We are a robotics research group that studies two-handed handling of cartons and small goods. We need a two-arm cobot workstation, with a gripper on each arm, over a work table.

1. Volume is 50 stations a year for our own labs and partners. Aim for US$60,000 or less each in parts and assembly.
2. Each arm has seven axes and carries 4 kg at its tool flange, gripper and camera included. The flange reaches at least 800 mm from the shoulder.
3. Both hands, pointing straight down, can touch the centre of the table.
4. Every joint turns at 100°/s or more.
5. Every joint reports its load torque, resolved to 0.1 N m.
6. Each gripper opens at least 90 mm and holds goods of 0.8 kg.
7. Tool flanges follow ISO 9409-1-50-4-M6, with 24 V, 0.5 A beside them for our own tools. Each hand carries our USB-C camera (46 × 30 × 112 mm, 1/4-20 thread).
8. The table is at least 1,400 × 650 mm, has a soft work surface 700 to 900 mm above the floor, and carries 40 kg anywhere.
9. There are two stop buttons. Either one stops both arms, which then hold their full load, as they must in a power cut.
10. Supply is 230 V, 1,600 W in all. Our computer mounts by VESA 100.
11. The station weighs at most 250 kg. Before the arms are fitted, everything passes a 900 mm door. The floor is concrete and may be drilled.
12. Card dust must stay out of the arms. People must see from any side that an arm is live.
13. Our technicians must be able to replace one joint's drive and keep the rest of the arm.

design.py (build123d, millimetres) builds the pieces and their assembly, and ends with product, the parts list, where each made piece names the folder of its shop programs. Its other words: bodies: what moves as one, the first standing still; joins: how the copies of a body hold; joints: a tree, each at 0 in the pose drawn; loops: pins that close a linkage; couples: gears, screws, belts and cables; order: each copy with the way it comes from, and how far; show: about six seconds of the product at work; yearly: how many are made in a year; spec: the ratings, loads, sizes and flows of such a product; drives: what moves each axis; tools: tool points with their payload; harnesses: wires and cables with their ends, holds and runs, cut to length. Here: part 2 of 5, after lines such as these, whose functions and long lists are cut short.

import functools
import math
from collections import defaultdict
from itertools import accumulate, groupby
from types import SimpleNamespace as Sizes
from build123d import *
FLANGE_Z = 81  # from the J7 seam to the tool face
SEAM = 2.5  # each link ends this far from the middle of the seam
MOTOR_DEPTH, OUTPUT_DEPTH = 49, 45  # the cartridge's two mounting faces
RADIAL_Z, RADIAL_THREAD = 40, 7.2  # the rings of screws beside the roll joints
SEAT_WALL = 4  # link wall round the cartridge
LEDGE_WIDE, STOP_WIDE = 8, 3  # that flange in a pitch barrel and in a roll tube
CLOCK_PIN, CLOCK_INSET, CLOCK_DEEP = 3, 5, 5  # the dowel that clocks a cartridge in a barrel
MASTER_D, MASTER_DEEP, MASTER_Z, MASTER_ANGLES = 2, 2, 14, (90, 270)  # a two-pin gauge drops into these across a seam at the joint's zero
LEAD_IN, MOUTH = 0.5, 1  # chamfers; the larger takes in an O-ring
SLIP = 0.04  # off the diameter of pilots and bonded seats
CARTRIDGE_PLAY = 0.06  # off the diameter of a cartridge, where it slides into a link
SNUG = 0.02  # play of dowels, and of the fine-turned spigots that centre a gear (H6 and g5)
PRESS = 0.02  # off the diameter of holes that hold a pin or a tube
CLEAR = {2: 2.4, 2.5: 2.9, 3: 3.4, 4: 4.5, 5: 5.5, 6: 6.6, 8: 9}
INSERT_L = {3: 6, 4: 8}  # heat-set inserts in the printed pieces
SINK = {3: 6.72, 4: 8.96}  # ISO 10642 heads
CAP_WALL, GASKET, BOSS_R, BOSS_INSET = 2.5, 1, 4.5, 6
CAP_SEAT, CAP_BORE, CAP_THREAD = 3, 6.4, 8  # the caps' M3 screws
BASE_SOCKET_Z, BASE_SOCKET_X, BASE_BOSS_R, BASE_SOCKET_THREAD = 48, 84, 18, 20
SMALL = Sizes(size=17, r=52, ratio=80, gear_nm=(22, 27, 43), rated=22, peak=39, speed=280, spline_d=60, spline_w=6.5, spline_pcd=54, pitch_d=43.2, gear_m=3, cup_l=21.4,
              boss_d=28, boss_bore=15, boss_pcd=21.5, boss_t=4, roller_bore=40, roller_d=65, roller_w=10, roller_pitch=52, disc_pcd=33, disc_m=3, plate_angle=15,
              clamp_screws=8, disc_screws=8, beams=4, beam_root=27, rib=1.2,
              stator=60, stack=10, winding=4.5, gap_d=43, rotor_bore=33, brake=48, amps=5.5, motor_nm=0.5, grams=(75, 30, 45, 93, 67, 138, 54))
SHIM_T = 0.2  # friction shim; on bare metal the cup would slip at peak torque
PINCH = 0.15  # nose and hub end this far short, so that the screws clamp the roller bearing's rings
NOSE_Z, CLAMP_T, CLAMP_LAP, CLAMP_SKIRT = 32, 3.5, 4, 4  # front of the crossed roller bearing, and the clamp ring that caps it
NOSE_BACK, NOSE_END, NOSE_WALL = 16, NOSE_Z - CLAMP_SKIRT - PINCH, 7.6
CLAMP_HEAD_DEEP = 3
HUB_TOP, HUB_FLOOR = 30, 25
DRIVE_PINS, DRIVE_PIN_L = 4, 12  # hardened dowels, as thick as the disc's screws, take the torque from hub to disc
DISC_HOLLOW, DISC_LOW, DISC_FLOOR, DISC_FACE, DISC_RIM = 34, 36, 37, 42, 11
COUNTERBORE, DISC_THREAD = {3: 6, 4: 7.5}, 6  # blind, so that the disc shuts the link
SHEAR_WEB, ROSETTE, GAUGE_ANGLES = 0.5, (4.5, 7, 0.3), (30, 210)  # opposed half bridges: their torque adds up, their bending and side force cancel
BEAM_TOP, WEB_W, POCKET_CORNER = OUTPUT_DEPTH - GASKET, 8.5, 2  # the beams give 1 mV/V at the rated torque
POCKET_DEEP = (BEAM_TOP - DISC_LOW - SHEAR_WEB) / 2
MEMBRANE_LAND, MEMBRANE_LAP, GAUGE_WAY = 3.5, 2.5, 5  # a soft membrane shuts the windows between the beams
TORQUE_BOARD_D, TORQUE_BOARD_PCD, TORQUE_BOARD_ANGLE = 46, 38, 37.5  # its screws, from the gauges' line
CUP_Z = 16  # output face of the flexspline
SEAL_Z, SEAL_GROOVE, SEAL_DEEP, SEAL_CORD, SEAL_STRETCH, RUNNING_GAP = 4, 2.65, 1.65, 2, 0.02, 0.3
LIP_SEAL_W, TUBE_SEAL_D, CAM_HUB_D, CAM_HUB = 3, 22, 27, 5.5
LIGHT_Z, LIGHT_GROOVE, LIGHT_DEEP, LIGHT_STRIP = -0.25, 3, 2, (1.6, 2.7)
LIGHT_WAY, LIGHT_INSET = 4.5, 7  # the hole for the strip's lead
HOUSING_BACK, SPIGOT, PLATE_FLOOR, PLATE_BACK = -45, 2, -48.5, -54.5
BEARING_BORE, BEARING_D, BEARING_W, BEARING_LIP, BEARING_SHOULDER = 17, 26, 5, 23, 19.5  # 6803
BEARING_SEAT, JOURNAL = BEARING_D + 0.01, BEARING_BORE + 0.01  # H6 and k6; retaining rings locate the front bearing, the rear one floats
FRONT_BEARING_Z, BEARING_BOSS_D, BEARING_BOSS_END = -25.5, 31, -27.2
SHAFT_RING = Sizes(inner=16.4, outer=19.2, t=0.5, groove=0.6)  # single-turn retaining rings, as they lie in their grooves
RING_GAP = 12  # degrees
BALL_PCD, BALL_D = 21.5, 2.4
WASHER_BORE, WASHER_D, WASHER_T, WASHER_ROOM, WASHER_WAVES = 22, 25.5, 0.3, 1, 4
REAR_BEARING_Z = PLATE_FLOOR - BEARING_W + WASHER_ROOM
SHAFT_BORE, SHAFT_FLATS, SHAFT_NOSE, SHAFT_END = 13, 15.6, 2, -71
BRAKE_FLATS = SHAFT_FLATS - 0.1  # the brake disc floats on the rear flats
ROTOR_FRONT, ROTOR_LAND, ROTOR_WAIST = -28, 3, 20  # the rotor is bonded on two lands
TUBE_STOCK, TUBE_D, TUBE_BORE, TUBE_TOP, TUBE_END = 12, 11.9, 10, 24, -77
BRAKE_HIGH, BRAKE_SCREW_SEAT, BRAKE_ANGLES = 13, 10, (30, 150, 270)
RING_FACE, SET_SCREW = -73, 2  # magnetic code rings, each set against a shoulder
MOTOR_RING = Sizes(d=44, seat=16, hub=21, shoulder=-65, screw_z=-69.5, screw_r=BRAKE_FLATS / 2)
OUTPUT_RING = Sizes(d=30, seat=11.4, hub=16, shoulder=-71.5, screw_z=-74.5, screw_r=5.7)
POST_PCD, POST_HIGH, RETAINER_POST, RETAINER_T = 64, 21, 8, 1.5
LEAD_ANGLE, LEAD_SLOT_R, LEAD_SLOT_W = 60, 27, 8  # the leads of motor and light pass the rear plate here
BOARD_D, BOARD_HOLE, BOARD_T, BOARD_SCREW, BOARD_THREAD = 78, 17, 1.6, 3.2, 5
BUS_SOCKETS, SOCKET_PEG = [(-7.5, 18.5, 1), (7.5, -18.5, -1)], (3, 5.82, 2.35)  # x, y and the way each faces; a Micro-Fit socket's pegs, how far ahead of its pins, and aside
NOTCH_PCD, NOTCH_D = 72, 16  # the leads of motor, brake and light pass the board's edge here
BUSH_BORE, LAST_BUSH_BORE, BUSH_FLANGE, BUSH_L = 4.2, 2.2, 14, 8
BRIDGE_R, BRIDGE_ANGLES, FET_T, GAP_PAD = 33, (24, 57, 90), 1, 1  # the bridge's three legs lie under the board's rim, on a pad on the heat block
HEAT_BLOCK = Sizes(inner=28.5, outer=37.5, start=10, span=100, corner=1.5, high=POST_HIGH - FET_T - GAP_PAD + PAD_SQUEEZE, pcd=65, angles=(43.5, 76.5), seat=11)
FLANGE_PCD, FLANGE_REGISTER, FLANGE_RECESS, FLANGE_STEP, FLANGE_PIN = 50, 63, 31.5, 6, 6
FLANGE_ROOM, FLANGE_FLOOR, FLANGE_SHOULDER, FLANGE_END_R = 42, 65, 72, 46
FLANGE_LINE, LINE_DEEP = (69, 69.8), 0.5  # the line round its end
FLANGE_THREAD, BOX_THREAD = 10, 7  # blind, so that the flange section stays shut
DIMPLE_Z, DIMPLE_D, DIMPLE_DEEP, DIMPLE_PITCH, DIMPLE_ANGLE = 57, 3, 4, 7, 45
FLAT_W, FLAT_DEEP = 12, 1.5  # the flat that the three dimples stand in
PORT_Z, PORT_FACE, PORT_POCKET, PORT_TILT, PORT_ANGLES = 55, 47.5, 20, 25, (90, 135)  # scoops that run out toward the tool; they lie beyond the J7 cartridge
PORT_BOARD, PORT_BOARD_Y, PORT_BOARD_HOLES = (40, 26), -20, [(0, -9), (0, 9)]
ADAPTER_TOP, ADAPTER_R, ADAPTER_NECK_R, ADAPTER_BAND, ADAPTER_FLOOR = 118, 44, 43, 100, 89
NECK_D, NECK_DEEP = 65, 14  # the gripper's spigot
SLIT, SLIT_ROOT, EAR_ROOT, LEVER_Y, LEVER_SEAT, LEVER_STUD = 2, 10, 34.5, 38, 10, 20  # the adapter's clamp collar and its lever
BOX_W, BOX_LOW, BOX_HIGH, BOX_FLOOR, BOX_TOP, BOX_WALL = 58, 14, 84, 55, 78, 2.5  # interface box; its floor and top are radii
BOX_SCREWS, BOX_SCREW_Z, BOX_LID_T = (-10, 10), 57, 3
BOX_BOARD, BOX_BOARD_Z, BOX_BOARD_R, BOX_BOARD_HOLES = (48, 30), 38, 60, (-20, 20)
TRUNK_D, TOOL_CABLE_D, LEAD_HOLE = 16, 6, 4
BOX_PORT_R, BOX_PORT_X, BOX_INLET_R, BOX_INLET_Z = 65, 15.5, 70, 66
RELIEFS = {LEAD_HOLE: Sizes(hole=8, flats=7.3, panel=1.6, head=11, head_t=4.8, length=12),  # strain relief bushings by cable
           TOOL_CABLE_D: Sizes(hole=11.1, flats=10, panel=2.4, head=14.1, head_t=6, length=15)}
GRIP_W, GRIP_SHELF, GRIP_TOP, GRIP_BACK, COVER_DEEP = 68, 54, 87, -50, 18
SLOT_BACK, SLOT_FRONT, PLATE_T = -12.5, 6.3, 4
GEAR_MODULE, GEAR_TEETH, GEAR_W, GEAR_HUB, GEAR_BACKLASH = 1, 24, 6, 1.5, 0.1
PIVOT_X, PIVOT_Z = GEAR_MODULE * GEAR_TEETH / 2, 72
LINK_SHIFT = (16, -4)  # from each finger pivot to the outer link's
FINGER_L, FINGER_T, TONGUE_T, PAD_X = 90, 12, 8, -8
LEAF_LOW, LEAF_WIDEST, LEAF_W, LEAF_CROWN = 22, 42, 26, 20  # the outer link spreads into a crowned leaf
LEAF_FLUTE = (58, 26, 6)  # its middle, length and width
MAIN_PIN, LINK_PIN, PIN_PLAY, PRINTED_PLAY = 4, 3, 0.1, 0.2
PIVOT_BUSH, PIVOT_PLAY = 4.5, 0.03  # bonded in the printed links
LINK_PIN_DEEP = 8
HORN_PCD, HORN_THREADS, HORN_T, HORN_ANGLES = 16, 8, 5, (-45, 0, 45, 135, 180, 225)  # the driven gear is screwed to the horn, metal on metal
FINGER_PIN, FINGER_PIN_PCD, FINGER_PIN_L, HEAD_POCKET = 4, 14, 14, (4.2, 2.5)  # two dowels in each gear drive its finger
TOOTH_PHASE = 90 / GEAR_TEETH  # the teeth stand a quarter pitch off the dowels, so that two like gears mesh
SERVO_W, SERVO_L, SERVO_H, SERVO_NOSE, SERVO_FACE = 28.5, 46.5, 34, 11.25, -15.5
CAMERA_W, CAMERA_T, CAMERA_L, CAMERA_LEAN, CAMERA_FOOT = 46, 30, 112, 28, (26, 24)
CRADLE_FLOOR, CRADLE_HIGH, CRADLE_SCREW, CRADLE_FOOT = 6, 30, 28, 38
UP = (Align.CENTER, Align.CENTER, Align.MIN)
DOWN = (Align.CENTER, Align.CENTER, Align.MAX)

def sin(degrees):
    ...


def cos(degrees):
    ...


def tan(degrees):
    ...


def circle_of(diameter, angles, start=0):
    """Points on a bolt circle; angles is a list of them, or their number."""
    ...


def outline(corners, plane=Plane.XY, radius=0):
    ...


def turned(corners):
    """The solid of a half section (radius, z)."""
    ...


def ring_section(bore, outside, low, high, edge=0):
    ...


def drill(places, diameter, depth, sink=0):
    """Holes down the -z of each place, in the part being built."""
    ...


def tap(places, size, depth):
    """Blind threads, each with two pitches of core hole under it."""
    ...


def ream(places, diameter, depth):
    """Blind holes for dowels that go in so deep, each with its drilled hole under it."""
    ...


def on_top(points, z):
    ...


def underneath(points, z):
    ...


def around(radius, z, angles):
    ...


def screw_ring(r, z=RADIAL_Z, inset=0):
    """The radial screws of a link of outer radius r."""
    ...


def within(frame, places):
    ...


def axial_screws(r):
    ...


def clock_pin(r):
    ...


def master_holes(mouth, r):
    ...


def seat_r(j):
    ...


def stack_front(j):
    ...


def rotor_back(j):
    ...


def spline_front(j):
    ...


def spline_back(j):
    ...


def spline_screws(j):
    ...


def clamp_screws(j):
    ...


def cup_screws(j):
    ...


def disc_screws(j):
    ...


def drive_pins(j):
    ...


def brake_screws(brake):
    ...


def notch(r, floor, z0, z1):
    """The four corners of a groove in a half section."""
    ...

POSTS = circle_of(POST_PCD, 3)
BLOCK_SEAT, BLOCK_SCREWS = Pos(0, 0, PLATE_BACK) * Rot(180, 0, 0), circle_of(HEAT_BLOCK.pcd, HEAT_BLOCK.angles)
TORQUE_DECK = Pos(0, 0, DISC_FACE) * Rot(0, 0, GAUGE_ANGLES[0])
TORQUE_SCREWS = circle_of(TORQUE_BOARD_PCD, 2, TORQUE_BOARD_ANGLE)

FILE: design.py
def block_plan():
    block = HEAT_BLOCK
    with BuildSketch() as plan:
        with BuildLine():
            arcs = [CenterArc((0, 0), r, block.start, block.span) for r in (block.inner, block.outer)]
            for end in (0, 1):
                Line(arcs[0] @ end, arcs[1] @ end)
        make_face()
        fillet(plan.vertices(), block.corner)
    return plan.sketch


def make_heat_block():
    """Leads the bridge's heat past the brake into the rear plate, and so into the link."""
    with BuildPart() as block:
        extrude(block_plan(), HEAT_BLOCK.high, dir=(0, 0, 1))
        drill(on_top(BLOCK_SCREWS, HEAT_BLOCK.high), COUNTERBORE[3], HEAT_BLOCK.high - HEAT_BLOCK.seat)
        drill(on_top(BLOCK_SCREWS, HEAT_BLOCK.seat), CLEAR[3], HEAT_BLOCK.seat)
    return block.part


def make_gap_pad():
    """Soft, insulating filled silicone of 3 W/m K."""
    with BuildPart() as pad:
        extrude(block_plan(), GAP_PAD, dir=(0, 0, 1))
    return pad.part


def output_seal(j):
    """Shaft and bore of the lip seal in the clamp ring. It runs on the torque disc's hub, so its drag isn't measured."""
    return j.roller_bore + 2 * CLAMP_LAP, j.roller_d - 2 * CLAMP_LAP


def clamp_ring_section(j):
    bore, nose, top, skirt = output_seal(j)[1] / 2, j.roller_d / 2 + NOSE_WALL, NOSE_Z + CLAMP_T, NOSE_Z - CLAMP_SKIRT
    return [(nose, skirt), (nose, top, 0.3), (bore, top, 0.3), (bore, NOSE_Z), ((j.roller_d + SLIP) / 2, NOSE_Z), ((j.roller_d + SLIP) / 2, skirt, 0.3)]


def make_clamp_ring(j):
    with BuildPart() as ring:
        revolve(outline(clamp_ring_section(j), Plane.XZ), Axis.Z)
        drill(on_top(clamp_screws(j), NOSE_Z + CLAMP_T), COUNTERBORE[3], CLAMP_HEAD_DEEP)
        drill(on_top(clamp_screws(j), NOSE_Z + CLAMP_T), CLEAR[3], CLAMP_T + CLAMP_SKIRT)
    return ring.part


def output_hub_section(j):
    seat, pilot, hollow = j.roller_bore / 2, (j.boss_bore - SNUG) / 2, (j.disc_pcd - j.disc_m) / 2 - 2
    return [(pilot, CUP_Z - 2, 0.3), (pilot, CUP_Z + SHIM_T), (seat + CLAMP_LAP, CUP_Z + SHIM_T), (seat + CLAMP_LAP, NOSE_Z - j.roller_w),
            (seat, NOSE_Z - j.roller_w), (seat, HUB_TOP - PINCH, LEAD_IN), (hollow, HUB_TOP - PINCH), (hollow, HUB_FLOOR),
            (TUBE_BORE / 2, HUB_FLOOR, LEAD_IN), (TUBE_BORE / 2, TUBE_TOP), ((TUBE_D - PRESS) / 2, TUBE_TOP), ((TUBE_D - PRESS) / 2, CUP_Z - 2, 0.3)]


def make_output_hub(j):
    with BuildPart() as hub:
        revolve(outline(output_hub_section(j), Plane.XZ), Axis.Z)
        drill(on_top(cup_screws(j), HUB_FLOOR), j.gear_m, HUB_FLOOR - CUP_Z)
        drill(on_top(disc_screws(j), HUB_TOP), j.disc_m, HUB_TOP - CUP_Z)
        ream(on_top(drive_pins(j), HUB_TOP), j.disc_m - PRESS, DRIVE_PIN_L / 2)
    return hub.part


def torque_disc_section(j):
    seat, pilot, hub, hollow = seat_r(j) - CARTRIDGE_PLAY / 2, (j.roller_bore - SLIP) / 2, output_seal(j)[0] / 2, j.disc_pcd / 2 - j.disc_m
    return [(pilot, HUB_TOP, LEAD_IN), (pilot, NOSE_Z), (hub, NOSE_Z, LEAD_IN), (hub, DISC_LOW), (seat, DISC_LOW), (seat, OUTPUT_DEPTH, LEAD_IN),
            (seat_r(j) - LEDGE_WIDE, OUTPUT_DEPTH), (seat_r(j) - LEDGE_WIDE, BEAM_TOP), (j.beam_root - MEMBRANE_LAND, BEAM_TOP), (j.beam_root - MEMBRANE_LAND, DISC_FACE),
            (BOARD_HOLE / 2, DISC_FACE, LEAD_IN), (BOARD_HOLE / 2, DISC_FLOOR),
            (TUBE_BORE / 2, DISC_FLOOR, LEAD_IN), (TUBE_BORE / 2, DISC_HOLLOW), (hollow, DISC_HOLLOW), (hollow, HUB_TOP)]


def beam_span(j):
    """Middle radius and length of the beams that join hub and rim. Each is an H: its two tall ribs take the bending, the web between them shears with the torque."""
    return (j.beam_root + seat_r(j) - DISC_RIM) / 2, seat_r(j) - DISC_RIM - j.beam_root


def disc_pocket(j, inset=0):
    """The pocket in each face of the first beam."""
    middle, long = beam_span(j)
    with BuildSketch() as pocket:
        with PolarLocations(middle, 1, GAUGE_ANGLES[0]):
            RectangleRounded(long - 2 * inset, WEB_W - 2 * inset, max(POCKET_CORNER - inset, 0.2))
    return pocket.sketch


def disc_window(j, inset=0):
    """The window between the first two beams."""
    middle, long = beam_span(j)
    with BuildSketch() as windows:
        Circle(middle + long / 2 - inset)
        Circle(middle - long / 2 + inset, mode=Mode.SUBTRACT)
        with PolarLocations(middle, j.beams, GAUGE_ANGLES[0]):
            Rectangle(2 * long, WEB_W + 2 * (j.rib + inset), mode=Mode.SUBTRACT)
    with BuildSketch() as window:
        add(windows.faces().sort_by_distance(circle_of(2 * middle, [GAUGE_ANGLES[0] + 180 / j.beams])[0])[0])
        fillet(window.vertices(), max(POCKET_CORNER - inset, 0.2))
    return window.sketch


def make_torque_disc(j):
    pocket, window = disc_pocket(j), disc_window(j)
    with BuildPart() as disc:
        revolve(outline(torque_disc_section(j), Plane.XZ), Axis.Z)
        for shape, floor, deep in ((window, DISC_LOW, BEAM_TOP - DISC_LOW), (pocket, DISC_LOW, POCKET_DEEP), (pocket, BEAM_TOP - POCKET_DEEP, POCKET_DEEP)):
            with BuildSketch(Plane.XY.offset(floor)):
                with PolarLocations(0, j.beams):
                    add(shape)
            extrude(amount=deep, mode=Mode.SUBTRACT)
        ream(underneath(drive_pins(j), HUB_TOP), j.disc_m + SNUG, DRIVE_PIN_L / 2)
        drill(on_top(disc_screws(j), DISC_FACE), COUNTERBORE[j.disc_m], DISC_FACE - DISC_FLOOR)
        drill(on_top(disc_screws(j), DISC_FLOOR), CLEAR[j.disc_m], DISC_FLOOR - HUB_TOP)
        tap(on_top(axial_screws(j.r), OUTPUT_DEPTH), 4, DISC_THREAD)
        drill(on_top(clock_pin(j.r), OUTPUT_DEPTH), CLOCK_PIN + SNUG, CLOCK_DEEP + 0.5)
        drill(on_top(clock_pin(j.r), OUTPUT_DEPTH), CLOCK_PIN - 0.2, CLOCK_DEEP + 2)
        tap(screw_ring(j.r, inset=SEAT_WALL), 4, RADIAL_THREAD)
        tap(within(TORQUE_DECK, on_top(TORQUE_SCREWS, 0)), 3, BOARD_THREAD)
    return disc.part


def make_disc_membrane(j):
    """Bonded over the beams. The gauges' leads come up through it from their blind pockets."""
    middle, long = beam_span(j)
    with BuildPart() as membrane:
        with BuildSketch():
            Circle(middle + long / 2 + MEMBRANE_LAP)
            Circle(middle - long / 2 - MEMBRANE_LAP, mode=Mode.SUBTRACT)
            with Locations(*circle_of(2 * middle, GAUGE_ANGLES)):
                Circle(GAUGE_WAY / 2, mode=Mode.SUBTRACT)
        extrude(amount=GASKET)
    return membrane.part


def make_torque_board():
    with BuildPart() as board:
        with BuildSketch():
            Circle(TORQUE_BOARD_D / 2)
            Circle(BOARD_HOLE / 2, mode=Mode.SUBTRACT)
            with Locations(*TORQUE_SCREWS):
                Circle(BOARD_SCREW / 2, mode=Mode.SUBTRACT)
        extrude(amount=BOARD_T)
    return board.part


def shaft_rings(j):
    """Where the shaft's retaining rings lie: on the front bearing, and on the wave generator."""
    return FRONT_BEARING_Z + BEARING_W, spline_front(j)


def shaft_grooves(j):
    return [(z + SHAFT_RING.t - SHAFT_RING.groove, z + SHAFT_RING.t) for z in shaft_rings(j)]


def motor_shaft_section(j):
    journal, shoulder, seat, code = JOURNAL / 2, BEARING_SHOULDER / 2, (j.rotor_bore - SLIP) / 2, (MOTOR_RING.seat - SNUG) / 2
    back, nose = rotor_back(j), spline_front(j) + SHAFT_NOSE
    return [(code, SHAFT_END, 0.3), (code, MOTOR_RING.shoulder), (journal, MOTOR_RING.shoulder), (journal, REAR_BEARING_Z + BEARING_W), (shoulder, REAR_BEARING_Z + BEARING_W),
            (shoulder, back - 1), (seat + 1.5, back - 1), (seat + 1.5, back), (seat, back), *notch(seat, ROTOR_WAIST / 2, back - 1 + ROTOR_LAND, ROTOR_FRONT - ROTOR_LAND),
            (seat, ROTOR_FRONT, LEAD_IN), (shoulder, ROTOR_FRONT), (shoulder, FRONT_BEARING_Z), (journal, FRONT_BEARING_Z),
            *(corner for groove in shaft_grooves(j) for corner in notch(journal, SHAFT_RING.inner / 2, *groove)), (journal, nose, LEAD_IN),
            (SHAFT_BORE / 2, nose), (SHAFT_BORE / 2, SHAFT_END)]


def shaft_flats(j):
    """Where the shaft has two flats, and how wide it is across them: in the wave generator, and in the brake disc and the code ring."""
    return [(spline_back(j), spline_front(j) + SHAFT_NOSE, SHAFT_FLATS), (SHAFT_END, PLATE_BACK, BRAKE_FLATS)]


def make_motor_shaft(j):
    with BuildPart() as shaft:
        revolve(outline(motor_shaft_section(j), Plane.XZ), Axis.Z)
        for low, high, wide in shaft_flats(j):
            with Locations((0, wide / 2 + 1, low), (0, -wide / 2 - 1, low)):
                Box(BEARING_BORE, 2, high - low, align=UP, mode=Mode.SUBTRACT)
    return shaft.part


TUBE_SEAT = OUTPUT_RING.seat - SNUG
CABLE_TUBE_SECTION = [(TUBE_SEAT / 2, TUBE_END, 0.2), (TUBE_SEAT / 2, OUTPUT_RING.shoulder), (TUBE_D / 2, OUTPUT_RING.shoulder), (TUBE_D / 2, TUBE_TOP, 0.3),
                      (TUBE_BORE / 2, TUBE_TOP, 0.3), (TUBE_BORE / 2, TUBE_END, 0.3)]


def make_cable_tube():
    """Pressed into the output hub; it stands free in the motor shaft."""
    return turned(CABLE_TUBE_SECTION)


def light_ring_section(j):
    return ring_section(2 * seat_r(j) + 0.1, 2 * j.r, -SEAM, SEAM - 0.5)


def make_light_ring(j):
    """The diffuser over the light strip."""
    return turned(light_ring_section(j))


def make_wire_retainer():
    x, y = POSTS[1]
    with BuildPart() as bar:
        with BuildSketch() as plan:
            with Locations((x, 0)):  # slim between its eyes, to pass the board's capacitors
                Rectangle(4, 2 * y)
            with Locations(*POSTS[1:]):
                Circle(3.5)
            with Locations((x - 5, 0)):  # tongue for the cable tie
                Rectangle(10, 4)
            with Locations((x - 9.5, 0)):
                Rectangle(3, 8)
            fillet(plan.vertices().filter_by(lambda v: abs(v.Y) < y - 1), 0.8)
            with Locations(*POSTS[1:]):
                Circle(CLEAR[3] / 2, mode=Mode.SUBTRACT)
        extrude(amount=RETAINER_T)
    return bar.part


def make_drive_board():
    with BuildPart() as board:
        with BuildSketch():
            Circle(BOARD_D / 2)
            Circle(BOARD_HOLE / 2, mode=Mode.SUBTRACT)
            with Locations(*POSTS):
                Circle(BOARD_SCREW / 2, mode=Mode.SUBTRACT)
            with Locations(*[(x + faces * SOCKET_PEG[1], y + side * SOCKET_PEG[2]) for x, y, faces in BUS_SOCKETS for side in (-1, 1)]):
                Circle(SOCKET_PEG[0] / 2, mode=Mode.SUBTRACT)
            with Locations(*circle_of(NOTCH_PCD, [-LEAD_ANGLE])):
                Circle(NOTCH_D / 2, mode=Mode.SUBTRACT)
        extrude(amount=BOARD_T)
    return board.part


# ---------------------------------------------------------------- bought parts of a cartridge
def cut_double_d(low, high, play):
    with BuildSketch(Plane.XY.offset(low), mode=Mode.PRIVATE) as bore:
        Circle((BEARING_BORE + play) / 2)
        Rectangle(BEARING_D, SHAFT_FLATS + play, mode=Mode.INTERSECT)
    extrude(bore.sketch, high - low, mode=Mode.SUBTRACT)


def make_circular_spline(j):
    with BuildPart() as ring:
        revolve(outline(ring_section(j.pitch_d + 0.1, j.spline_d, spline_back(j), spline_front(j), 0.5), Plane.XZ), Axis.Z)
        drill(on_top(spline_screws(j), spline_front(j)), j.gear_m + 0.5, j.spline_w)
    return ring.part


def make_flexspline(j):
    r, boss, end = j.pitch_d / 2 - 0.15, j.boss_d / 2, spline_back(j)
    with BuildPart() as cup:
        add(turned([(j.boss_bore / 2, CUP_Z, 0.3), (boss, CUP_Z), (boss, CUP_Z - 0.5), (r - 0.3, CUP_Z - 0.5, 2), (r - 0.3, spline_front(j) + 0.5), (r, spline_front(j)), (r, end),
                    (r - 0.8, end), (r - 0.8, CUP_Z - 1, 1.7), (boss, CUP_Z - 1), (boss, CUP_Z - j.boss_t), (j.boss_bore / 2, CUP_Z - j.boss_t)]))
        drill(on_top(cup_screws(j), CUP_Z), CLEAR[j.gear_m], j.boss_t)
    return cup.part


def make_wave_generator(j):
    """Bored H6. The shaft's flats drive it; their shoulders and a retaining ring locate it."""
    r, balls, low, front = j.pitch_d / 2 - 1.05, 0.41 * j.pitch_d, spline_back(j), spline_front(j)
    top, seal = front + CAM_HUB, TUBE_SEAL_D / 2
    with BuildPart() as cam:
        revolve(outline([(0, low), (r, low, 0.3), (r, front, 0.3), (balls + 1.2, front), (balls + 1.2, front - 2), (balls - 1.2, front - 2), (balls - 1.2, front), (CAM_HUB_D / 2, front),
                         (CAM_HUB_D / 2, top), (seal, top, 0.3), (seal, top - LIP_SEAL_W), (seal - 0.5, top - LIP_SEAL_W), (seal - 0.5, front), (0, front)], Plane.XZ), Axis.Z)
        cut_double_d(low, front, 0)
    return cam.part


def make_roller_outer_ring(j):
    p, low, middle = j.roller_pitch / 2 + 0.25, NOSE_Z - j.roller_w, NOSE_Z - j.roller_w / 2
    h = 0.27 * j.roller_w
    return turned([(p, low), (j.roller_d / 2, low, 0.6), (j.roller_d / 2, NOSE_Z, 0.6), (p, NOSE_Z), (p, middle + h), (p + h, middle), (p, middle - h)])


def make_roller_inner_ring(j):
    p, low, middle = j.roller_pitch / 2, NOSE_Z - j.roller_w, NOSE_Z - j.roller_w / 2
    h = 0.27 * j.roller_w  # the rollers are drawn as one ridge
    return turned([(j.roller_bore / 2, low, 0.6), (p - 0.25, low), (p - 0.25, middle - h), (p, middle - h), (p + h, middle), (p, middle + h), (p - 0.25, middle + h), (p - 0.25, NOSE_Z), (j.roller_bore / 2, NOSE_Z, 0.6)])


def make_stator(j):
    front, back, outer, inner = stack_front(j), stack_front(j) - j.stack, j.stator / 2 - 2, j.gap_d / 2 + 1.3
    return turned([(j.stator / 2, back), (j.stator / 2, front, 0.3), (outer, front), (outer, front + j.winding, 1.2), (inner, front + j.winding, 1.2), (inner, front),
                   (j.gap_d / 2, front), (j.gap_d / 2, back), (inner, back), (inner, back - j.winding, 1.2), (outer, back - j.winding, 1.2), (outer, back)])


def make_rotor(j):
    return turned(ring_section(j.rotor_bore, j.gap_d - 1.2, stack_front(j) - j.stack - 2, stack_front(j) + 2, 0.3))


def make_shaft_bearing_inner():
    return turned(ring_section(BEARING_BORE, 19.9, 0, BEARING_W, 0.3)) - Pos(0, 0, BEARING_W / 2) * Torus(BALL_PCD / 2, (BALL_D + SLIP) / 2)


def make_shaft_bearing_outer():
    balls = Pos(0, 0, BEARING_W / 2) * Torus(BALL_PCD / 2, BALL_D / 2)  # the row of balls as one ring
    return turned(ring_section(20.3, BEARING_D, 0, BEARING_W, 0.3)) + balls


def make_wave_washer():
    """Stands a tenth into the bearing and into the rear plate."""
    swing = (WASHER_ROOM + 0.2 - WASHER_T) / 2
    rims = [Edge.make_spline([Vector(d / 2 * cos(a), d / 2 * sin(a), (WASHER_ROOM - WASHER_T) / 2 + swing * cos(WASHER_WAVES * a)) for a in range(0, 360, 15)], periodic=True, parameters=list(range(25)))
            for d in (WASHER_BORE, WASHER_D)]
    with BuildPart() as washer:
        add(Solid.extrude(Face.make_surface_from_curves(*rims), (0, 0, WASHER_T)))
    return washer.part


def make_friction_shim(j):
    with BuildPart() as shim:
        revolve(outline(ring_section(j.boss_bore + 0.2, j.boss_d, CUP_Z, CUP_Z + SHIM_T), Plane.XZ), Axis.Z)
        drill(on_top(cup_screws(j), CUP_Z + SHIM_T), CLEAR[j.gear_m], SHIM_T)
    return shim.part


def make_lip_seal(shaft, bore):
    """Its open side looks along z, toward the grease; the lip stands a tenth into the shaft."""
    lip, case, wide = shaft / 2, bore / 2, LIP_SEAL_W
    return turned([(case + 0.04, 0, 0.3), (case + 0.04, wide), (case - 0.8, wide), (case - 0.8, 0.9), (lip + 1.1, 0.9), (lip + 0.6, wide - 0.4), (lip - 0.1, wide - 0.7), (lip + 0.4, 0)])


def make_retaining_ring(ring):
    with BuildPart() as clip:
        revolve(outline(ring_section(ring.inner, ring.outer, 0, ring.t), Plane.XZ), Axis.Z, 360 - RING_GAP)
    return clip.part


def make_brake_body(diameter):
    """Back plate, sprung armature and coil, with the disc's room between them."""
    r, room, bore = diameter / 2, diameter / 2 - 6.5, BEARING_BORE / 2 + 3
    with BuildPart() as body:
        revolve(outline([(bore, 0), (r, 0), (r, BRAKE_HIGH, 0.5), (bore, BRAKE_HIGH), (bore, 4.1), (room, 4.1), (room, 1.4), (bore, 1.4)], Plane.XZ), Axis.Z)
        drill(on_top(brake_screws(diameter), BRAKE_HIGH), 5.8, BRAKE_HIGH - BRAKE_SCREW_SEAT)
        drill(on_top(brake_screws(diameter), BRAKE_SCREW_SEAT), 3.2, BRAKE_SCREW_SEAT)
    return body.part


def make_brake_disc(diameter):
    r, hub = diameter / 2 - 7, BEARING_BORE / 2 + 2.5
    with BuildPart() as disc:
        revolve(outline([(0, 0.5), (hub, 0.5), (hub, 1.5), (r, 1.5), (r, 4), (hub, 4), (hub, 8), (0, 8)], Plane.XZ), Axis.Z)
        cut_double_d(0, BRAKE_HIGH, SLIP)
    return disc.part


def set_screw_place(ring, out=0):
    return around(ring.screw_r + SET_SCREW + out, ring.screw_z, [90])


def make_motor_encoder_ring():
    ring, top, track = MOTOR_RING, PLATE_BACK - BRAKE_HIGH - 0.5, OUTPUT_RING.d / 2 + 1
    with BuildPart() as wheel:
        revolve(outline([(ring.seat / 2, SHAFT_END), (ring.seat / 2, ring.shoulder), (ring.hub / 2, ring.shoulder), (ring.hub / 2, top), (ring.d / 2, top), (ring.d / 2, RING_FACE),
                         (track, RING_FACE), (track, SHAFT_END)], Plane.XZ), Axis.Z)
        drill(set_screw_place(ring, ring.d / 2), SET_SCREW, ring.d / 2 + 2 * SET_SCREW)
    return wheel.part


def make_output_encoder_ring():
    ring = OUTPUT_RING
    with BuildPart() as wheel:
        revolve(outline([(ring.seat / 2, TUBE_END), (ring.seat / 2, ring.shoulder), (ring.d / 2, ring.shoulder), (ring.d / 2, RING_FACE), (ring.hub / 2, RING_FACE), (ring.hub / 2, TUBE_END, LEAD_IN)], Plane.XZ), Axis.Z)
        drill(set_screw_place(ring), SET_SCREW, 2 * SET_SCREW)
    return wheel.part


def make_set_screw():
    with BuildPart() as screw:
        revolve(outline([(0, -SET_SCREW), (SET_SCREW / 2, -SET_SCREW, 0.5), (SET_SCREW / 2, 0), (0, 0)], Plane.XZ), Axis.Z)
        with BuildSketch():
            RegularPolygon(0.45, 6, major_radius=False)
        extrude(amount=-0.8, mode=Mode.SUBTRACT)
    return screw.part


def make_read_head():
    with BuildPart() as head:
        Box(5, 5, 2, align=DOWN)
    return head.part


def make_rosette():
    with BuildPart() as foil:
        Box(*ROSETTE, align=UP)
    return foil.part


def make_light_strip(j):
    """Lies in the housing's groove; its tail goes down to the lead's hole, which is then potted."""
    floor, (thick, wide) = seat_r(j) - LIGHT_DEEP, LIGHT_STRIP
    with BuildPart() as strip:
        revolve(outline(ring_section(2 * floor, 2 * (floor + thick), LIGHT_Z - wide / 2, LIGHT_Z + wide / 2), Plane.XZ.rotated((0, 0, LEAD_ANGLE - 2))), Axis.Z, 359)
        with Locations(*around(floor + thick / 2, LIGHT_Z, [LEAD_ANGLE])):
            Box(1, 2, LIGHT_INSET, align=DOWN)
    return strip.part


def make_seam_seal(j):
    with BuildPart() as seal:
        Torus(seat_r(j) - SEAL_DEEP + SEAL_CORD / 2, SEAL_CORD / 2)
    return seal.part


def make_cable_bush(bore):
    low, top = DISC_FLOOR + 2 - BUSH_L, DISC_FLOOR + 2
    return turned([(bore / 2, low, 1), (TUBE_BORE / 2 + 0.2, low, LEAD_IN), (TUBE_BORE / 2 + 0.2, DISC_FLOOR), (BUSH_FLANGE / 2, DISC_FLOOR), (BUSH_FLANGE / 2, top, LEAD_IN), (bore / 2, top, 1)])


def make_standoff(length):
    with BuildPart() as post:
        with BuildSketch():
            RegularPolygon(2.75, 6, major_radius=False)
        extrude(amount=length)
        Cylinder(1.5, 6, align=DOWN)
        drill(on_top([(0, 0)], length), 3, 6.5)
    return post.part


def make_screw(standard, size, length):
    r = size / 2
    head = {2: 3.8, 2.5: 4.5, 3: 5.5, 4: 7, 6: 10, 8: 13}[size] / 2
    crown = {"ISO4762": lambda: [(r, 0), (head, 0), (head, size), (0, size)],
             "ISO7380": lambda: [(r, 0), (0.95 * size, 0), (0.87 * size, 0.22 * size), (0.45 * size, 0.55 * size), (0, 0.55 * size)],
             "ISO10642": lambda: [(r, r - SINK[size] / 2), (SINK[size] / 2, 0), (0, 0)]}[standard]()
    with BuildPart() as screw:
        revolve(outline([(0, -length), (r, -length), *crown], Plane.XZ), Axis.Z)
        with BuildSketch(Plane.XY.offset(crown[-1][1])):
            RegularPolygon((0.39 if standard == "ISO4762" else 0.32) * size, 6, major_radius=False)
        extrude(amount=-0.4 * size, mode=Mode.SUBTRACT)
    return screw.part


def make_pin(diameter, length):
    return turned([(0, 0), (diameter / 2, 0, 0.3), (diameter / 2, length, 0.3), (0, length)])


def make_arm_socket():
    """M23 hybrid socket with an M20 x 1.5 stud."""
    with BuildPart() as socket:
        revolve(outline([(0, -12), (BASE_SOCKET_THREAD / 2, -12), (BASE_SOCKET_THREAD / 2, 0), (11.5, 0), (11.5, 22), (9, 22), (9, 10), (7.5, 10), (7.5, 22), (0, 22)], Plane.XZ), Axis.Z)
        with BuildSketch():
            RegularPolygon(13.5, 6, major_radius=False)
        extrude(amount=6)
    return socket.part


# ================================================================ flange section and interface box
FLANGE_BOLTS = circle_of(FLANGE_PCD, 4, 45)
FLANGE_DOWEL = circle_of(FLANGE_PCD, [0])
KEY_ANGLES = [270]  # one screw keys the gripper in its collar
KEY_SCREW = around(ADAPTER_NECK_R, ADAPTER_TOP - NECK_DEEP / 2, KEY_ANGLES)
LEVER = Pos(LEVER_SEAT, LEVER_Y, ADAPTER_TOP - NECK_DEEP / 2) * Rot(0, 90, 0)
LEVER_THREAD = LEVER * Pos(0, 0, -2 * LEVER_SEAT) * Rot(180, 0, 0)
PORTS = [place * Rot(0, -PORT_TILT, 0) for place in around(PORT_FACE, PORT_Z, PORT_ANGLES)]
FLAT, = around(SMALL.r - FLAT_DEEP, DIMPLE_Z, [DIMPLE_ANGLE])
DIMPLES = [FLAT * Pos(0, k * DIMPLE_PITCH, 0) for k in (-1, 0, 1)]
PORT_DECK = Pos(0, PORT_BOARD_Y, FLANGE_FLOOR) * Rot(0, 180, 0)
PORT_POSTS = within(PORT_DECK, on_top(PORT_BOARD_HOLES, 0))
FLANGE_SECTION = [(SMALL.r, SEAM), *notch(SMALL.r, SMALL.r - LINE_DEEP, *FLANGE_LINE), (SMALL.r, FLANGE_SHOULDER), (FLANGE_END_R, FLANGE_Z - FLANGE_STEP),
                  (FLANGE_REGISTER / 2, FLANGE_Z - FLANGE_STEP), (FLANGE_REGISTER / 2, FLANGE_Z, LEAD_IN),
                  (FLANGE_RECESS / 2, FLANGE_Z, LEAD_IN), (FLANGE_RECESS / 2, FLANGE_Z - FLANGE_STEP), (0, FLANGE_Z - FLANGE_STEP), (0, FLANGE_FLOOR),
                  (FLANGE_ROOM, FLANGE_FLOOR, 4), (FLANGE_ROOM, OUTPUT_DEPTH), (seat_r(SMALL), OUTPUT_DEPTH), (seat_r(SMALL), SEAM, LEAD_IN)]
ADAPTER_LOW = FLANGE_Z - FLANGE_STEP + 0.5
ADAPTER_SECTION = [(ADAPTER_R, ADAPTER_LOW, 1), (ADAPTER_R, ADAPTER_FLOOR - 2), (ADAPTER_R - 1, ADAPTER_FLOOR - 2), (ADAPTER_R - 1, ADAPTER_FLOOR), (ADAPTER_R, ADAPTER_FLOOR), (ADAPTER_R, ADAPTER_BAND, LEAD_IN),
                   (ADAPTER_NECK_R, ADAPTER_BAND), (ADAPTER_NECK_R, ADAPTER_TOP, 1), (NECK_D / 2, ADAPTER_TOP, LEAD_IN), (NECK_D / 2, ADAPTER_FLOOR), (15, ADAPTER_FLOOR), (15, FLANGE_Z),
                   ((FLANGE_REGISTER + SLIP) / 2, FLANGE_Z), ((FLANGE_REGISTER + SLIP) / 2, ADAPTER_LOW, LEAD_IN)]
BOX_PLANE = Plane((0, 0, 0), (0, -1, 0), (-1, 0, 0))  # the box on the flange section: z outward, y along the tool
BOX_THREADS = [BOX_PLANE.location * Pos(x, BOX_SCREW_Z, math.sqrt(SMALL.r ** 2 - x * x)) for x in BOX_SCREWS]
BOX_MIDDLE = (BOX_LOW + BOX_HIGH) / 2
BOX_CORNERS = [(x * (BOX_W / 2 - 4.5), BOX_MIDDLE + y * ((BOX_HIGH - BOX_LOW) / 2 - 4.5)) for x in (-1, 1) for y in (-1, 1)]

BOX_POSTS = [(x, BOX_BOARD_Z) for x in BOX_BOARD_HOLES]
BOX_INSERTS = {3: on_top(BOX_POSTS, BOX_BOARD_R) + on_top(BOX_CORNERS, BOX_TOP)}
BOX_PORTS = [Pos(x, BOX_HIGH, BOX_PORT_R) * Rot(-90, 0, 0) for x in (-BOX_PORT_X, BOX_PORT_X)]  # camera lead, servo lead
BOX_INLET = Pos(-BOX_W / 2, BOX_INLET_Z, BOX_INLET_R) * Rot(0, -90, 0) * Rot(0, 0, 90)
BOX_RELIEFS = [(BOX_INLET, TOOL_CABLE_D), *((port, LEAD_HOLE) for port in BOX_PORTS)]


def make_flange_housing():
    with BuildPart() as housing:
        revolve(outline(FLANGE_SECTION, Plane.XZ), Axis.Z)
        tap(on_top(FLANGE_BOLTS, FLANGE_Z), 6, FLANGE_THREAD)
        drill(on_top(FLANGE_DOWEL, FLANGE_Z), FLANGE_PIN - PRESS, FLANGE_THREAD + 0.5)
        drill(on_top(FLANGE_DOWEL, FLANGE_Z), FLANGE_PIN - 0.2, FLANGE_THREAD + 3)
        drill(screw_ring(SMALL.r), CLEAR[4], SEAT_WALL + 1, SINK[4])
        drill(master_holes(Pos(), SMALL.r), MASTER_D, MASTER_DEEP)
        with Locations(*PORTS):
            Cylinder(PORT_POCKET / 2, PORT_POCKET, align=UP, mode=Mode.SUBTRACT)
        drill(PORTS, 10, 10)
        with Locations(FLAT):
            Box(FLAT_W, SMALL.r, 2 * FLAT_DEEP, align=UP, mode=Mode.SUBTRACT)
        drill(DIMPLES, DIMPLE_D, DIMPLE_DEEP)
        tap(PORT_POSTS, 3, BOX_THREAD)
        tap(BOX_THREADS, 4, BOX_THREAD)
    return housing.part


def make_tool_adapter():
    """A slit collar. It has a dowel hole for each hand of arm."""
    low = ADAPTER_TOP - NECK_DEEP
    with BuildPart() as adapter:
        revolve(outline(ADAPTER_SECTION, Plane.XZ), Axis.Z)
        drill(on_top(FLANGE_BOLTS, ADAPTER_FLOOR), CLEAR[6], ADAPTER_FLOOR - FLANGE_Z)
        drill(on_top(circle_of(FLANGE_PCD, 2), ADAPTER_FLOOR), FLANGE_PIN + 0.1, ADAPTER_FLOOR - FLANGE_Z)
        drill(KEY_SCREW, CLEAR[4], ADAPTER_NECK_R - NECK_D / 2 + 1, SINK[4])
        with Locations((0, SLIT_ROOT, low)):
            Box(2 * ADAPTER_R, ADAPTER_R, SLIT, align=(Align.CENTER, Align.MIN, Align.MAX), mode=Mode.SUBTRACT)
            Box(SLIT, ADAPTER_R, NECK_DEEP, align=(Align.CENTER, Align.MIN, Align.MIN), mode=Mode.SUBTRACT)
        with Locations(*[(side * (LEVER_SEAT + ADAPTER_R / 2), EAR_ROOT, 0) for side in (-1, 1)]):  # leaves the two ears
            Box(ADAPTER_R, ADAPTER_R, ADAPTER_TOP, align=(Align.CENTER, Align.MIN, Align.MIN), mode=Mode.SUBTRACT)
        drill([LEVER], CLEAR[4], LEVER_SEAT)
        drill([LEVER_THREAD], 4, LEVER_SEAT)
    return adapter.part


def make_clamp_lever():
    with BuildPart() as lever:
        revolve(outline([(0, -LEVER_STUD), (2, -LEVER_STUD), (2, 0), (3.3, 0), (3.3, 17), (4.5, 19), (4.5, 27, 1), (0, 27)], Plane.XZ), Axis.Z)
        extrude(outline([(0, 21), (12, 22), (26, 28), (25, 30.5), (11, 25.5), (0, 26)], Plane.YZ, 1), 2.5, both=True)
    return lever.part


def make_port_board():
    with BuildPart() as board:
        Box(*PORT_BOARD, BOARD_T, align=UP)
        drill(on_top(PORT_BOARD_HOLES, BOARD_T), BOARD_SCREW, BOARD_T)
    return board.part


def make_tool_socket():
    """M8 socket with an M10 x 1 stud."""
    with BuildPart() as socket:
        revolve(outline([(0, -8), (5, -8), (5, 6), (0, 6)], Plane.XZ), Axis.Z)
        with BuildSketch():
            RegularPolygon(6.5, 6, major_radius=False)
        extrude(amount=3)
        drill([Pos(0, 0, 6)], 8, 5)
    return socket.part


def make_socket_cap():
    return turned([(0, -4), (4, -4), (4, 0), (5, 0), (5, 2.5, 0.5), (0, 2.5)])


def make_vent_plug():
    return turned([(0, -6), (5, -6), (5, 0), (7, 0), (7, 4, 1.5), (0, 4)])


def insert_holes(inserts):
    for size, places in inserts.items():
        drill(places, size + 1, INSERT_L[size] + 2)


def make_insert(size):
    return turned(ring_section(size, size + 1, -INSERT_L[size], 0))


def make_interface_box():
    with BuildPart() as box:
        with BuildSketch(Plane.XY.offset(BOX_TOP)):
            with Locations((0, BOX_MIDDLE)):
                RectangleRounded(BOX_W, BOX_HIGH - BOX_LOW, 5)
        extrude(amount=FLANGE_END_R - BOX_TOP)
        with Locations(Rot(90, 0, 0)):  # saddle
            Cylinder(SMALL.r, 2 * BOX_HIGH, mode=Mode.SUBTRACT)
        with BuildSketch(Plane.XY.offset(BOX_TOP)):
            with Locations((0, BOX_MIDDLE)):
                Rectangle(BOX_W - 2 * BOX_WALL, BOX_HIGH - BOX_LOW - 2 * BOX_WALL)
            with Locations(*BOX_CORNERS):
                Circle(4, mode=Mode.SUBTRACT)
        extrude(amount=BOX_FLOOR - BOX_TOP, mode=Mode.SUBTRACT)
        with Locations(*on_top(BOX_POSTS, BOX_FLOOR)):
            Cylinder(4, BOX_BOARD_R - BOX_FLOOR, align=UP)
        with Locations(*within(BOX_PLANE.location.inverse(), screw_ring(SMALL.r))):  # clears the screw heads
            Cylinder(SINK[4] / 2 + 0.5, 1, mode=Mode.SUBTRACT)
        for place, cable in BOX_RELIEFS:  # holes with two flats, in a wall thinned from within
            relief = RELIEFS[cable]
            with BuildSketch(Plane(place)):
                Circle(relief.hole / 2)
                Rectangle(relief.hole, relief.flats, mode=Mode.INTERSECT)
            extrude(amount=-BOX_WALL, mode=Mode.SUBTRACT)
            with Locations(place * Pos(0, 0, -relief.panel)):
                Cylinder(relief.hole / 2 + 0.8, BOX_WALL, align=DOWN, mode=Mode.SUBTRACT)
        drill(on_top([(x, BOX_SCREW_Z) for x in BOX_SCREWS], BOX_FLOOR), CLEAR[4], 6)
        insert_holes(BOX_INSERTS)
    return box.part


def make_relief(cable):
    """Two hinged halves that close on the cable and snap behind the wall."""
    relief = RELIEFS[cable]
    r, neck, tail = relief.hole / 2, relief.panel + 0.1, relief.length - relief.head_t
    with BuildPart() as bushing:
        revolve(outline([(cable / 2, 0), (r - 0.1, 0), (r - 0.1, -neck), (r + 0.5, -neck), (r - 0.9, -tail), (cable / 2, -tail)], Plane.XZ), Axis.Z)
        Box(2 * relief.hole, relief.flats - 0.2, 2 * tail, mode=Mode.INTERSECT)
        Box(2 * relief.hole, 0.3, 2 * tail, mode=Mode.SUBTRACT)
        revolve(outline([(cable / 2, 0), (relief.head / 2, 0), (relief.head / 2, relief.head_t, 0.8), (cable / 2, relief.head_t, 0.8)], Plane.XZ), Axis.Z)
    return bushing.part


def make_interface_lid():
    with BuildPart() as lid:
        with BuildSketch():
            with Locations((0, BOX_MIDDLE)):
                RectangleRounded(BOX_W, BOX_HIGH - BOX_LOW, 5)
        extrude(amount=BOX_LID_T)
        chamfer(lid.edges().group_by(Axis.Z)[-1], 1)
        drill(on_top(BOX_CORNERS, BOX_LID_T), CLEAR[3], BOX_LID_T)
    return lid.part


def make_interface_board():
    with BuildPart() as board:
        Box(*BOX_BOARD, BOARD_T, align=UP)
        drill(on_top([(x, 0) for x in BOX_BOARD_HOLES], BOARD_T), BOARD_SCREW, BOARD_T)
    return board.part


# ================================================================ gripper
def across(x, z, y=0):
    """A place in the gripper whose z points toward the camera's side."""
    return Pos(x, y, z) * Rot(-90, 0, 0)


def from_behind(x, z, y):
    return Pos(x, y, z) * Rot(90, 0, 0)


CAMERA_PLANE = Plane((0, *CAMERA_FOOT), (1, 0, 0), (0, cos(CAMERA_LEAN), sin(CAMERA_LEAN)))
LINK_X, LINK_Z = PIVOT_X + LINK_SHIFT[0], PIVOT_Z + LINK_SHIFT[1]
PLATE_SCREWS = [(x, GRIP_SHELF - 6) for x in (-20, 20)]
COVER_SCREWS = [(-26, 78), (-26, 28), (26, 28)]
SERVO_SCREWS = [(PIVOT_X + x, SERVO_FACE - SERVO_H / 2) for x in (-8, 8)]
PIN_FLOOR = SLOT_FRONT + PLATE_T - 31
# places, diameter and depth of the holes that carry the far ends of the finger plate's pins; they are jig-drilled after printing
PIN_SEATS = [([across(-PIVOT_X, PIVOT_Z, SLOT_BACK)], MAIN_PIN + PRINTED_PLAY, SLOT_BACK - PIN_FLOOR),
             ([across(x, LINK_Z, -SLOT_FRONT) for x in (-LINK_X, LINK_X)], LINK_PIN + PRINTED_PLAY, LINK_PIN_DEEP)]
COVER_LOW = 18
COVER_PORT = Pos(PIVOT_X / 2, GRIP_BACK - 7, COVER_LOW) * Rot(180, 0, 0)
SERVO_SOCKET = Pos(PIVOT_X / 2, SERVO_FACE - SERVO_H - 4, 50) * Rot(180, 0, 0)
CAMERA_SOCKET = Pos(-CAMERA_W / 2, 0, 36) * Rot(0, -90, 0)
GRIP_INSERTS = {4: [across(x, z, SLOT_FRONT) for x, z in PLATE_SCREWS] + around(NECK_D / 2 - 0.4, -NECK_DEEP / 2, KEY_ANGLES),
                3: [from_behind(x, z, GRIP_BACK) for x, z in COVER_SCREWS] + [CAMERA_PLANE.location * Pos(x, 0, 0) for x in (-CRADLE_SCREW, CRADLE_SCREW)]}


def make_gripper_body():
    pad = [(CAMERA_FOOT[0] + s * sin(CAMERA_LEAN), CAMERA_FOOT[1] - s * cos(CAMERA_LEAN)) for s in (CRADLE_FOOT / 2, -CRADLE_FOOT / 2)]
    side = [(-30, 0), (30, 0), *pad, (SLOT_FRONT, pad[1][1]), (SLOT_FRONT, GRIP_SHELF), (SLOT_BACK, GRIP_SHELF), (SLOT_BACK, GRIP_TOP), (GRIP_BACK, GRIP_TOP), (GRIP_BACK, COVER_LOW)]
    with BuildPart() as body:
        extrude(outline(side, Plane.YZ), GRIP_W / 2, both=True)
        fillet(body.edges().filter_by(Axis.X, reverse=True).filter_by(lambda e: e.center().Y > SLOT_FRONT + 1), 3.5)
        revolve(outline([(0, 0), (NECK_D / 2 + 1, 0), (NECK_D / 2 + 1, 2), (GRIP_W, COVER_LOW + 6), (GRIP_W, GRIP_TOP), (0, GRIP_TOP)], Plane.XZ), Axis.Z, mode=Mode.INTERSECT)  # flares from the round neck
        with BuildSketch(Plane.XZ):
            with Locations((0, GRIP_TOP / 2)):
                RectangleRounded(GRIP_W, GRIP_TOP, 10)
        extrude(amount=GRIP_W, both=True, mode=Mode.INTERSECT)
        revolve(outline([(0, -NECK_DEEP), (NECK_D / 2 - 0.1, -NECK_DEEP, 1), (NECK_D / 2 - 0.1, 0), (NECK_D / 2 + 2.5, 0), (NECK_D / 2 + 2.5, 5, 2), (0, 5)], Plane.XZ), Axis.Z)
        add(turned([(0, -NECK_DEEP), (20, -NECK_DEEP), (20, 12), (6, 34), (0, 34)]), mode=Mode.SUBTRACT)
        with BuildSketch(Plane.XZ.offset(-SLOT_BACK)):  # seats of the outer links
            with Locations((-LINK_X - 1, LINK_Z - 2), (LINK_X + 1, LINK_Z - 2)):
                RectangleRounded(8, 10, 3)
        extrude(amount=SLOT_BACK + SLOT_FRONT)
        with Locations((PIVOT_X, SERVO_FACE, PIVOT_Z + SERVO_NOSE)):  # pocket for the servo
            Box(SERVO_W + 0.6, 40, SERVO_L + 0.4, align=(Align.CENTER, Align.MAX, Align.MAX), mode=Mode.SUBTRACT)
        with Locations((-17, PIN_FLOOR - 4, 53)):
            Box(24, 40, 38, align=(Align.CENTER, Align.MAX, Align.CENTER), mode=Mode.SUBTRACT)
        drill([across(PIVOT_X, PIVOT_Z, SLOT_BACK)], 22, 4)
        drill([across(-PIVOT_X, PIVOT_Z, SLOT_BACK)], 22, GEAR_HUB - 0.2)
        for seats in PIN_SEATS:
            drill(*seats)
        drill(on_top(SERVO_SCREWS, GRIP_TOP), CLEAR[2.5], 5)
        insert_holes(GRIP_INSERTS)
    return body.part


def make_servo_cover():
    with BuildPart() as cover:
        for wall, mode in ((0, Mode.ADD), (CAP_WALL, Mode.SUBTRACT)):
            with BuildPart(mode=mode) as shell:
                with BuildSketch(Plane.XZ.offset(-GRIP_BACK)):
                    with Locations((0, (GRIP_TOP + COVER_LOW) / 2)):
                        RectangleRounded(GRIP_W - 2 * wall, GRIP_TOP - COVER_LOW - 2 * wall, 10 - wall)
                extrude(amount=COVER_DEEP - wall)
                fillet(shell.edges().group_by(Axis.Y)[0], 7 - wall)
                if wall:
                    with Locations(*[from_behind(x, z, GRIP_BACK) for x, z in COVER_SCREWS]):
                        Cylinder(6, COVER_DEEP, align=UP, mode=Mode.SUBTRACT)
        drill([from_behind(x, z, GRIP_BACK - COVER_DEEP) for x, z in COVER_SCREWS], CAP_BORE, COVER_DEEP - CAP_SEAT)
        drill([from_behind(x, z, GRIP_BACK - CAP_SEAT) for x, z in COVER_SCREWS], CLEAR[3], CAP_SEAT)
        with BuildSketch(Plane.XY.offset(COVER_LOW)):  # open notch, so that the cover comes off a plugged lead
            with Locations((COVER_PORT.position.X, GRIP_BACK)):
                SlotCenterToCenter(2 * (GRIP_BACK - COVER_PORT.position.Y), LEAD_HOLE + 2, rotation=90)
        extrude(amount=CAP_WALL + 1, mode=Mode.SUBTRACT)
    return cover.part


def make_finger_plate():
    """Lies in the gripper's x and z; holds the four pivot pins."""
    half = [(26, GRIP_SHELF - 12), (GRIP_W / 2, GRIP_SHELF), (GRIP_W / 2, PIVOT_Z + 2), (18, PIVOT_Z + 11)]
    with BuildPart() as plate:
        extrude(outline(half + [(-x, y) for x, y in half[::-1]], radius=5), PLATE_T)
        drill(on_top(PLATE_SCREWS, PLATE_T), CLEAR[4], PLATE_T)
        drill(on_top([(-PIVOT_X, PIVOT_Z), (PIVOT_X, PIVOT_Z)], PLATE_T), MAIN_PIN - PRESS, PLATE_T)
        drill(on_top([(-LINK_X, LINK_Z), (LINK_X, LINK_Z)], PLATE_T), LINK_PIN - PRESS, PLATE_T)
    return plate.part


HORN_SCREWS, FINGER_PINS = circle_of(HORN_PCD, HORN_ANGLES), circle_of(FINGER_PIN_PCD, 2, 90)
GEAR_TIP = GEAR_MODULE * (GEAR_TEETH + 2) / 2
GEAR_SECTION = [(10, -GEAR_HUB), (10, 0), (GEAR_TIP, 0), (GEAR_TIP, GEAR_W), ((MAIN_PIN + PIN_PLAY) / 2, GEAR_W), ((MAIN_PIN + PIN_PLAY) / 2, -GEAR_HUB)]


def make_finger_gear():
    pitch = GEAR_MODULE * GEAR_TEETH / 2
    base, root = pitch * cos(20), pitch - 1.25 * GEAR_MODULE

    def flank(r, tooth, way):
        pressure = math.acos(min(base / r, 1))
        half = (math.pi * GEAR_MODULE / 2 - GEAR_BACKLASH) / (2 * pitch) + tan(20) - math.radians(20) - math.tan(pressure) + pressure
        return circle_of(2 * r, [TOOTH_PHASE + 360 * tooth / GEAR_TEETH + way * math.degrees(half)])[0]

    with BuildPart() as gear:
        with BuildSketch():
            with BuildLine():
                for k in range(GEAR_TEETH):
                    Polyline(flank(base, k - 1, 1), flank(root, k - 1, 1), flank(root, k, -1), flank(base, k, -1))
                    ThreePointArc(*(flank(r, k, -1) for r in (base, pitch, GEAR_TIP)))
                    Line(flank(GEAR_TIP, k, -1), flank(GEAR_TIP, k, 1))
                    ThreePointArc(*(flank(r, k, 1) for r in (GEAR_TIP, pitch, base)))
            make_face()
        extrude(amount=GEAR_W)
        Cylinder(GEAR_SECTION[0][0], GEAR_HUB, align=DOWN)
        for points, size in (([(0, 0)], MAIN_PIN + PIN_PLAY), (HORN_SCREWS, CLEAR[2]), (FINGER_PINS, FINGER_PIN - PRESS)):
            drill(on_top(points, GEAR_W), size, GEAR_W + GEAR_HUB)
    return gear.part


def make_finger():
    with BuildPart() as finger:
        with BuildSketch(Plane.XZ):
            Circle(11)
            Polygon((7.5, 0), (7.5, 55), (4.5, FINGER_L), (-4.5, FINGER_L), (-7.5, 55), (-7.5, 0), align=None)
            with Locations((0, FINGER_L)):
                Circle(4.5)
        extrude(amount=FINGER_T / 2, both=True)
        for way in (-1, 1):  # tongue for the knuckle, and a flute in each face
            extrude(outline([(way * FINGER_T / 2, FINGER_L - 20), (way * TONGUE_T / 2, FINGER_L - 10), (way * TONGUE_T / 2, FINGER_L + 5), (way * FINGER_T / 2, FINGER_L + 5)], Plane.YZ), 10, both=True, mode=Mode.SUBTRACT)
            with BuildSketch(Plane.XZ.offset(way * FINGER_T / 2)):
                with Locations((0, 40)):
                    SlotOverall(42, 7, rotation=90)
            extrude(amount=1.5, both=True, mode=Mode.SUBTRACT)
        drill([from_behind(x, z, -FINGER_T / 2) for x, z in HORN_SCREWS], *HEAD_POCKET)
        drill([across(x, z, FINGER_T / 2) for x, z in FINGER_PINS], FINGER_PIN - PRESS, FINGER_T)
        drill([across(0, 0, FINGER_T / 2)], MAIN_PIN + PRINTED_PLAY, FINGER_T)
        drill([across(0, FINGER_L, TONGUE_T / 2)], PIVOT_BUSH + PIN_PLAY, TONGUE_T)
    return finger.part


def make_outer_link():
    root, wide, tongue = FINGER_T / 2, LEAF_W / 2, TONGUE_T / 2
    with BuildPart() as link:
        with BuildSketch(Plane.XZ):
            with BuildLine():
                ThreePointArc((-3.8, 0), (0, -3.8), (3.8, 0))
                ThreePointArc((3.8, 0), (6.5, FINGER_L / 2), (3.8, FINGER_L))
                ThreePointArc((3.8, FINGER_L), (0, FINGER_L + 3.8), (-3.8, FINGER_L))
                Line((-3.8, FINGER_L), (-3.8, 0))
            make_face()
        extrude(amount=LEAF_W, both=True)
        with BuildSketch(Plane.YZ):
            with BuildLine():
                Polyline((0, -5), (root, -5), (root, LEAF_LOW))
                TangentArc((wide, LEAF_WIDEST), (root, LEAF_LOW), tangent=(0, -1))
                TangentArc((wide, LEAF_WIDEST), (tongue, FINGER_L - 10), tangent=(0, 1))
                Polyline((tongue, FINGER_L - 10), (tongue, FINGER_L + 5), (0, FINGER_L + 5))
                mirror(about=Plane.YZ)
            make_face()
        extrude(amount=10, both=True, mode=Mode.INTERSECT)
        with Locations((6.8 - LEAF_CROWN, 0, -5)):
            Cylinder(LEAF_CROWN, FINGER_L + 10, rotation=(0, 0, 180), align=UP, mode=Mode.INTERSECT)
        with BuildSketch(Plane.YZ.offset(4.5)):
            with Locations((0, LEAF_FLUTE[0])):
                SlotOverall(*LEAF_FLUTE[1:], rotation=90)
        extrude(amount=3, mode=Mode.SUBTRACT)
        drill([across(0, z, FINGER_T / 2) for z in (0, FINGER_L)], PIVOT_BUSH + PIN_PLAY, FINGER_T)
    return link.part


def make_pivot_bush():
    return turned(ring_section(LINK_PIN + PIVOT_PLAY, PIVOT_BUSH, -TONGUE_T / 2, TONGUE_T / 2))


def taper(low, high):
    """A loft between two rounded rectangles (z, x0, x1, width, corner)."""
    with BuildPart() as solid:
        for z, x0, x1, wide, corner in (low, high):
            with BuildSketch(Plane.XY.offset(z)):
                with Locations(((x0 + x1) / 2, 0)):
                    RectangleRounded(x1 - x0, wide, corner)
        loft()
    return solid.part
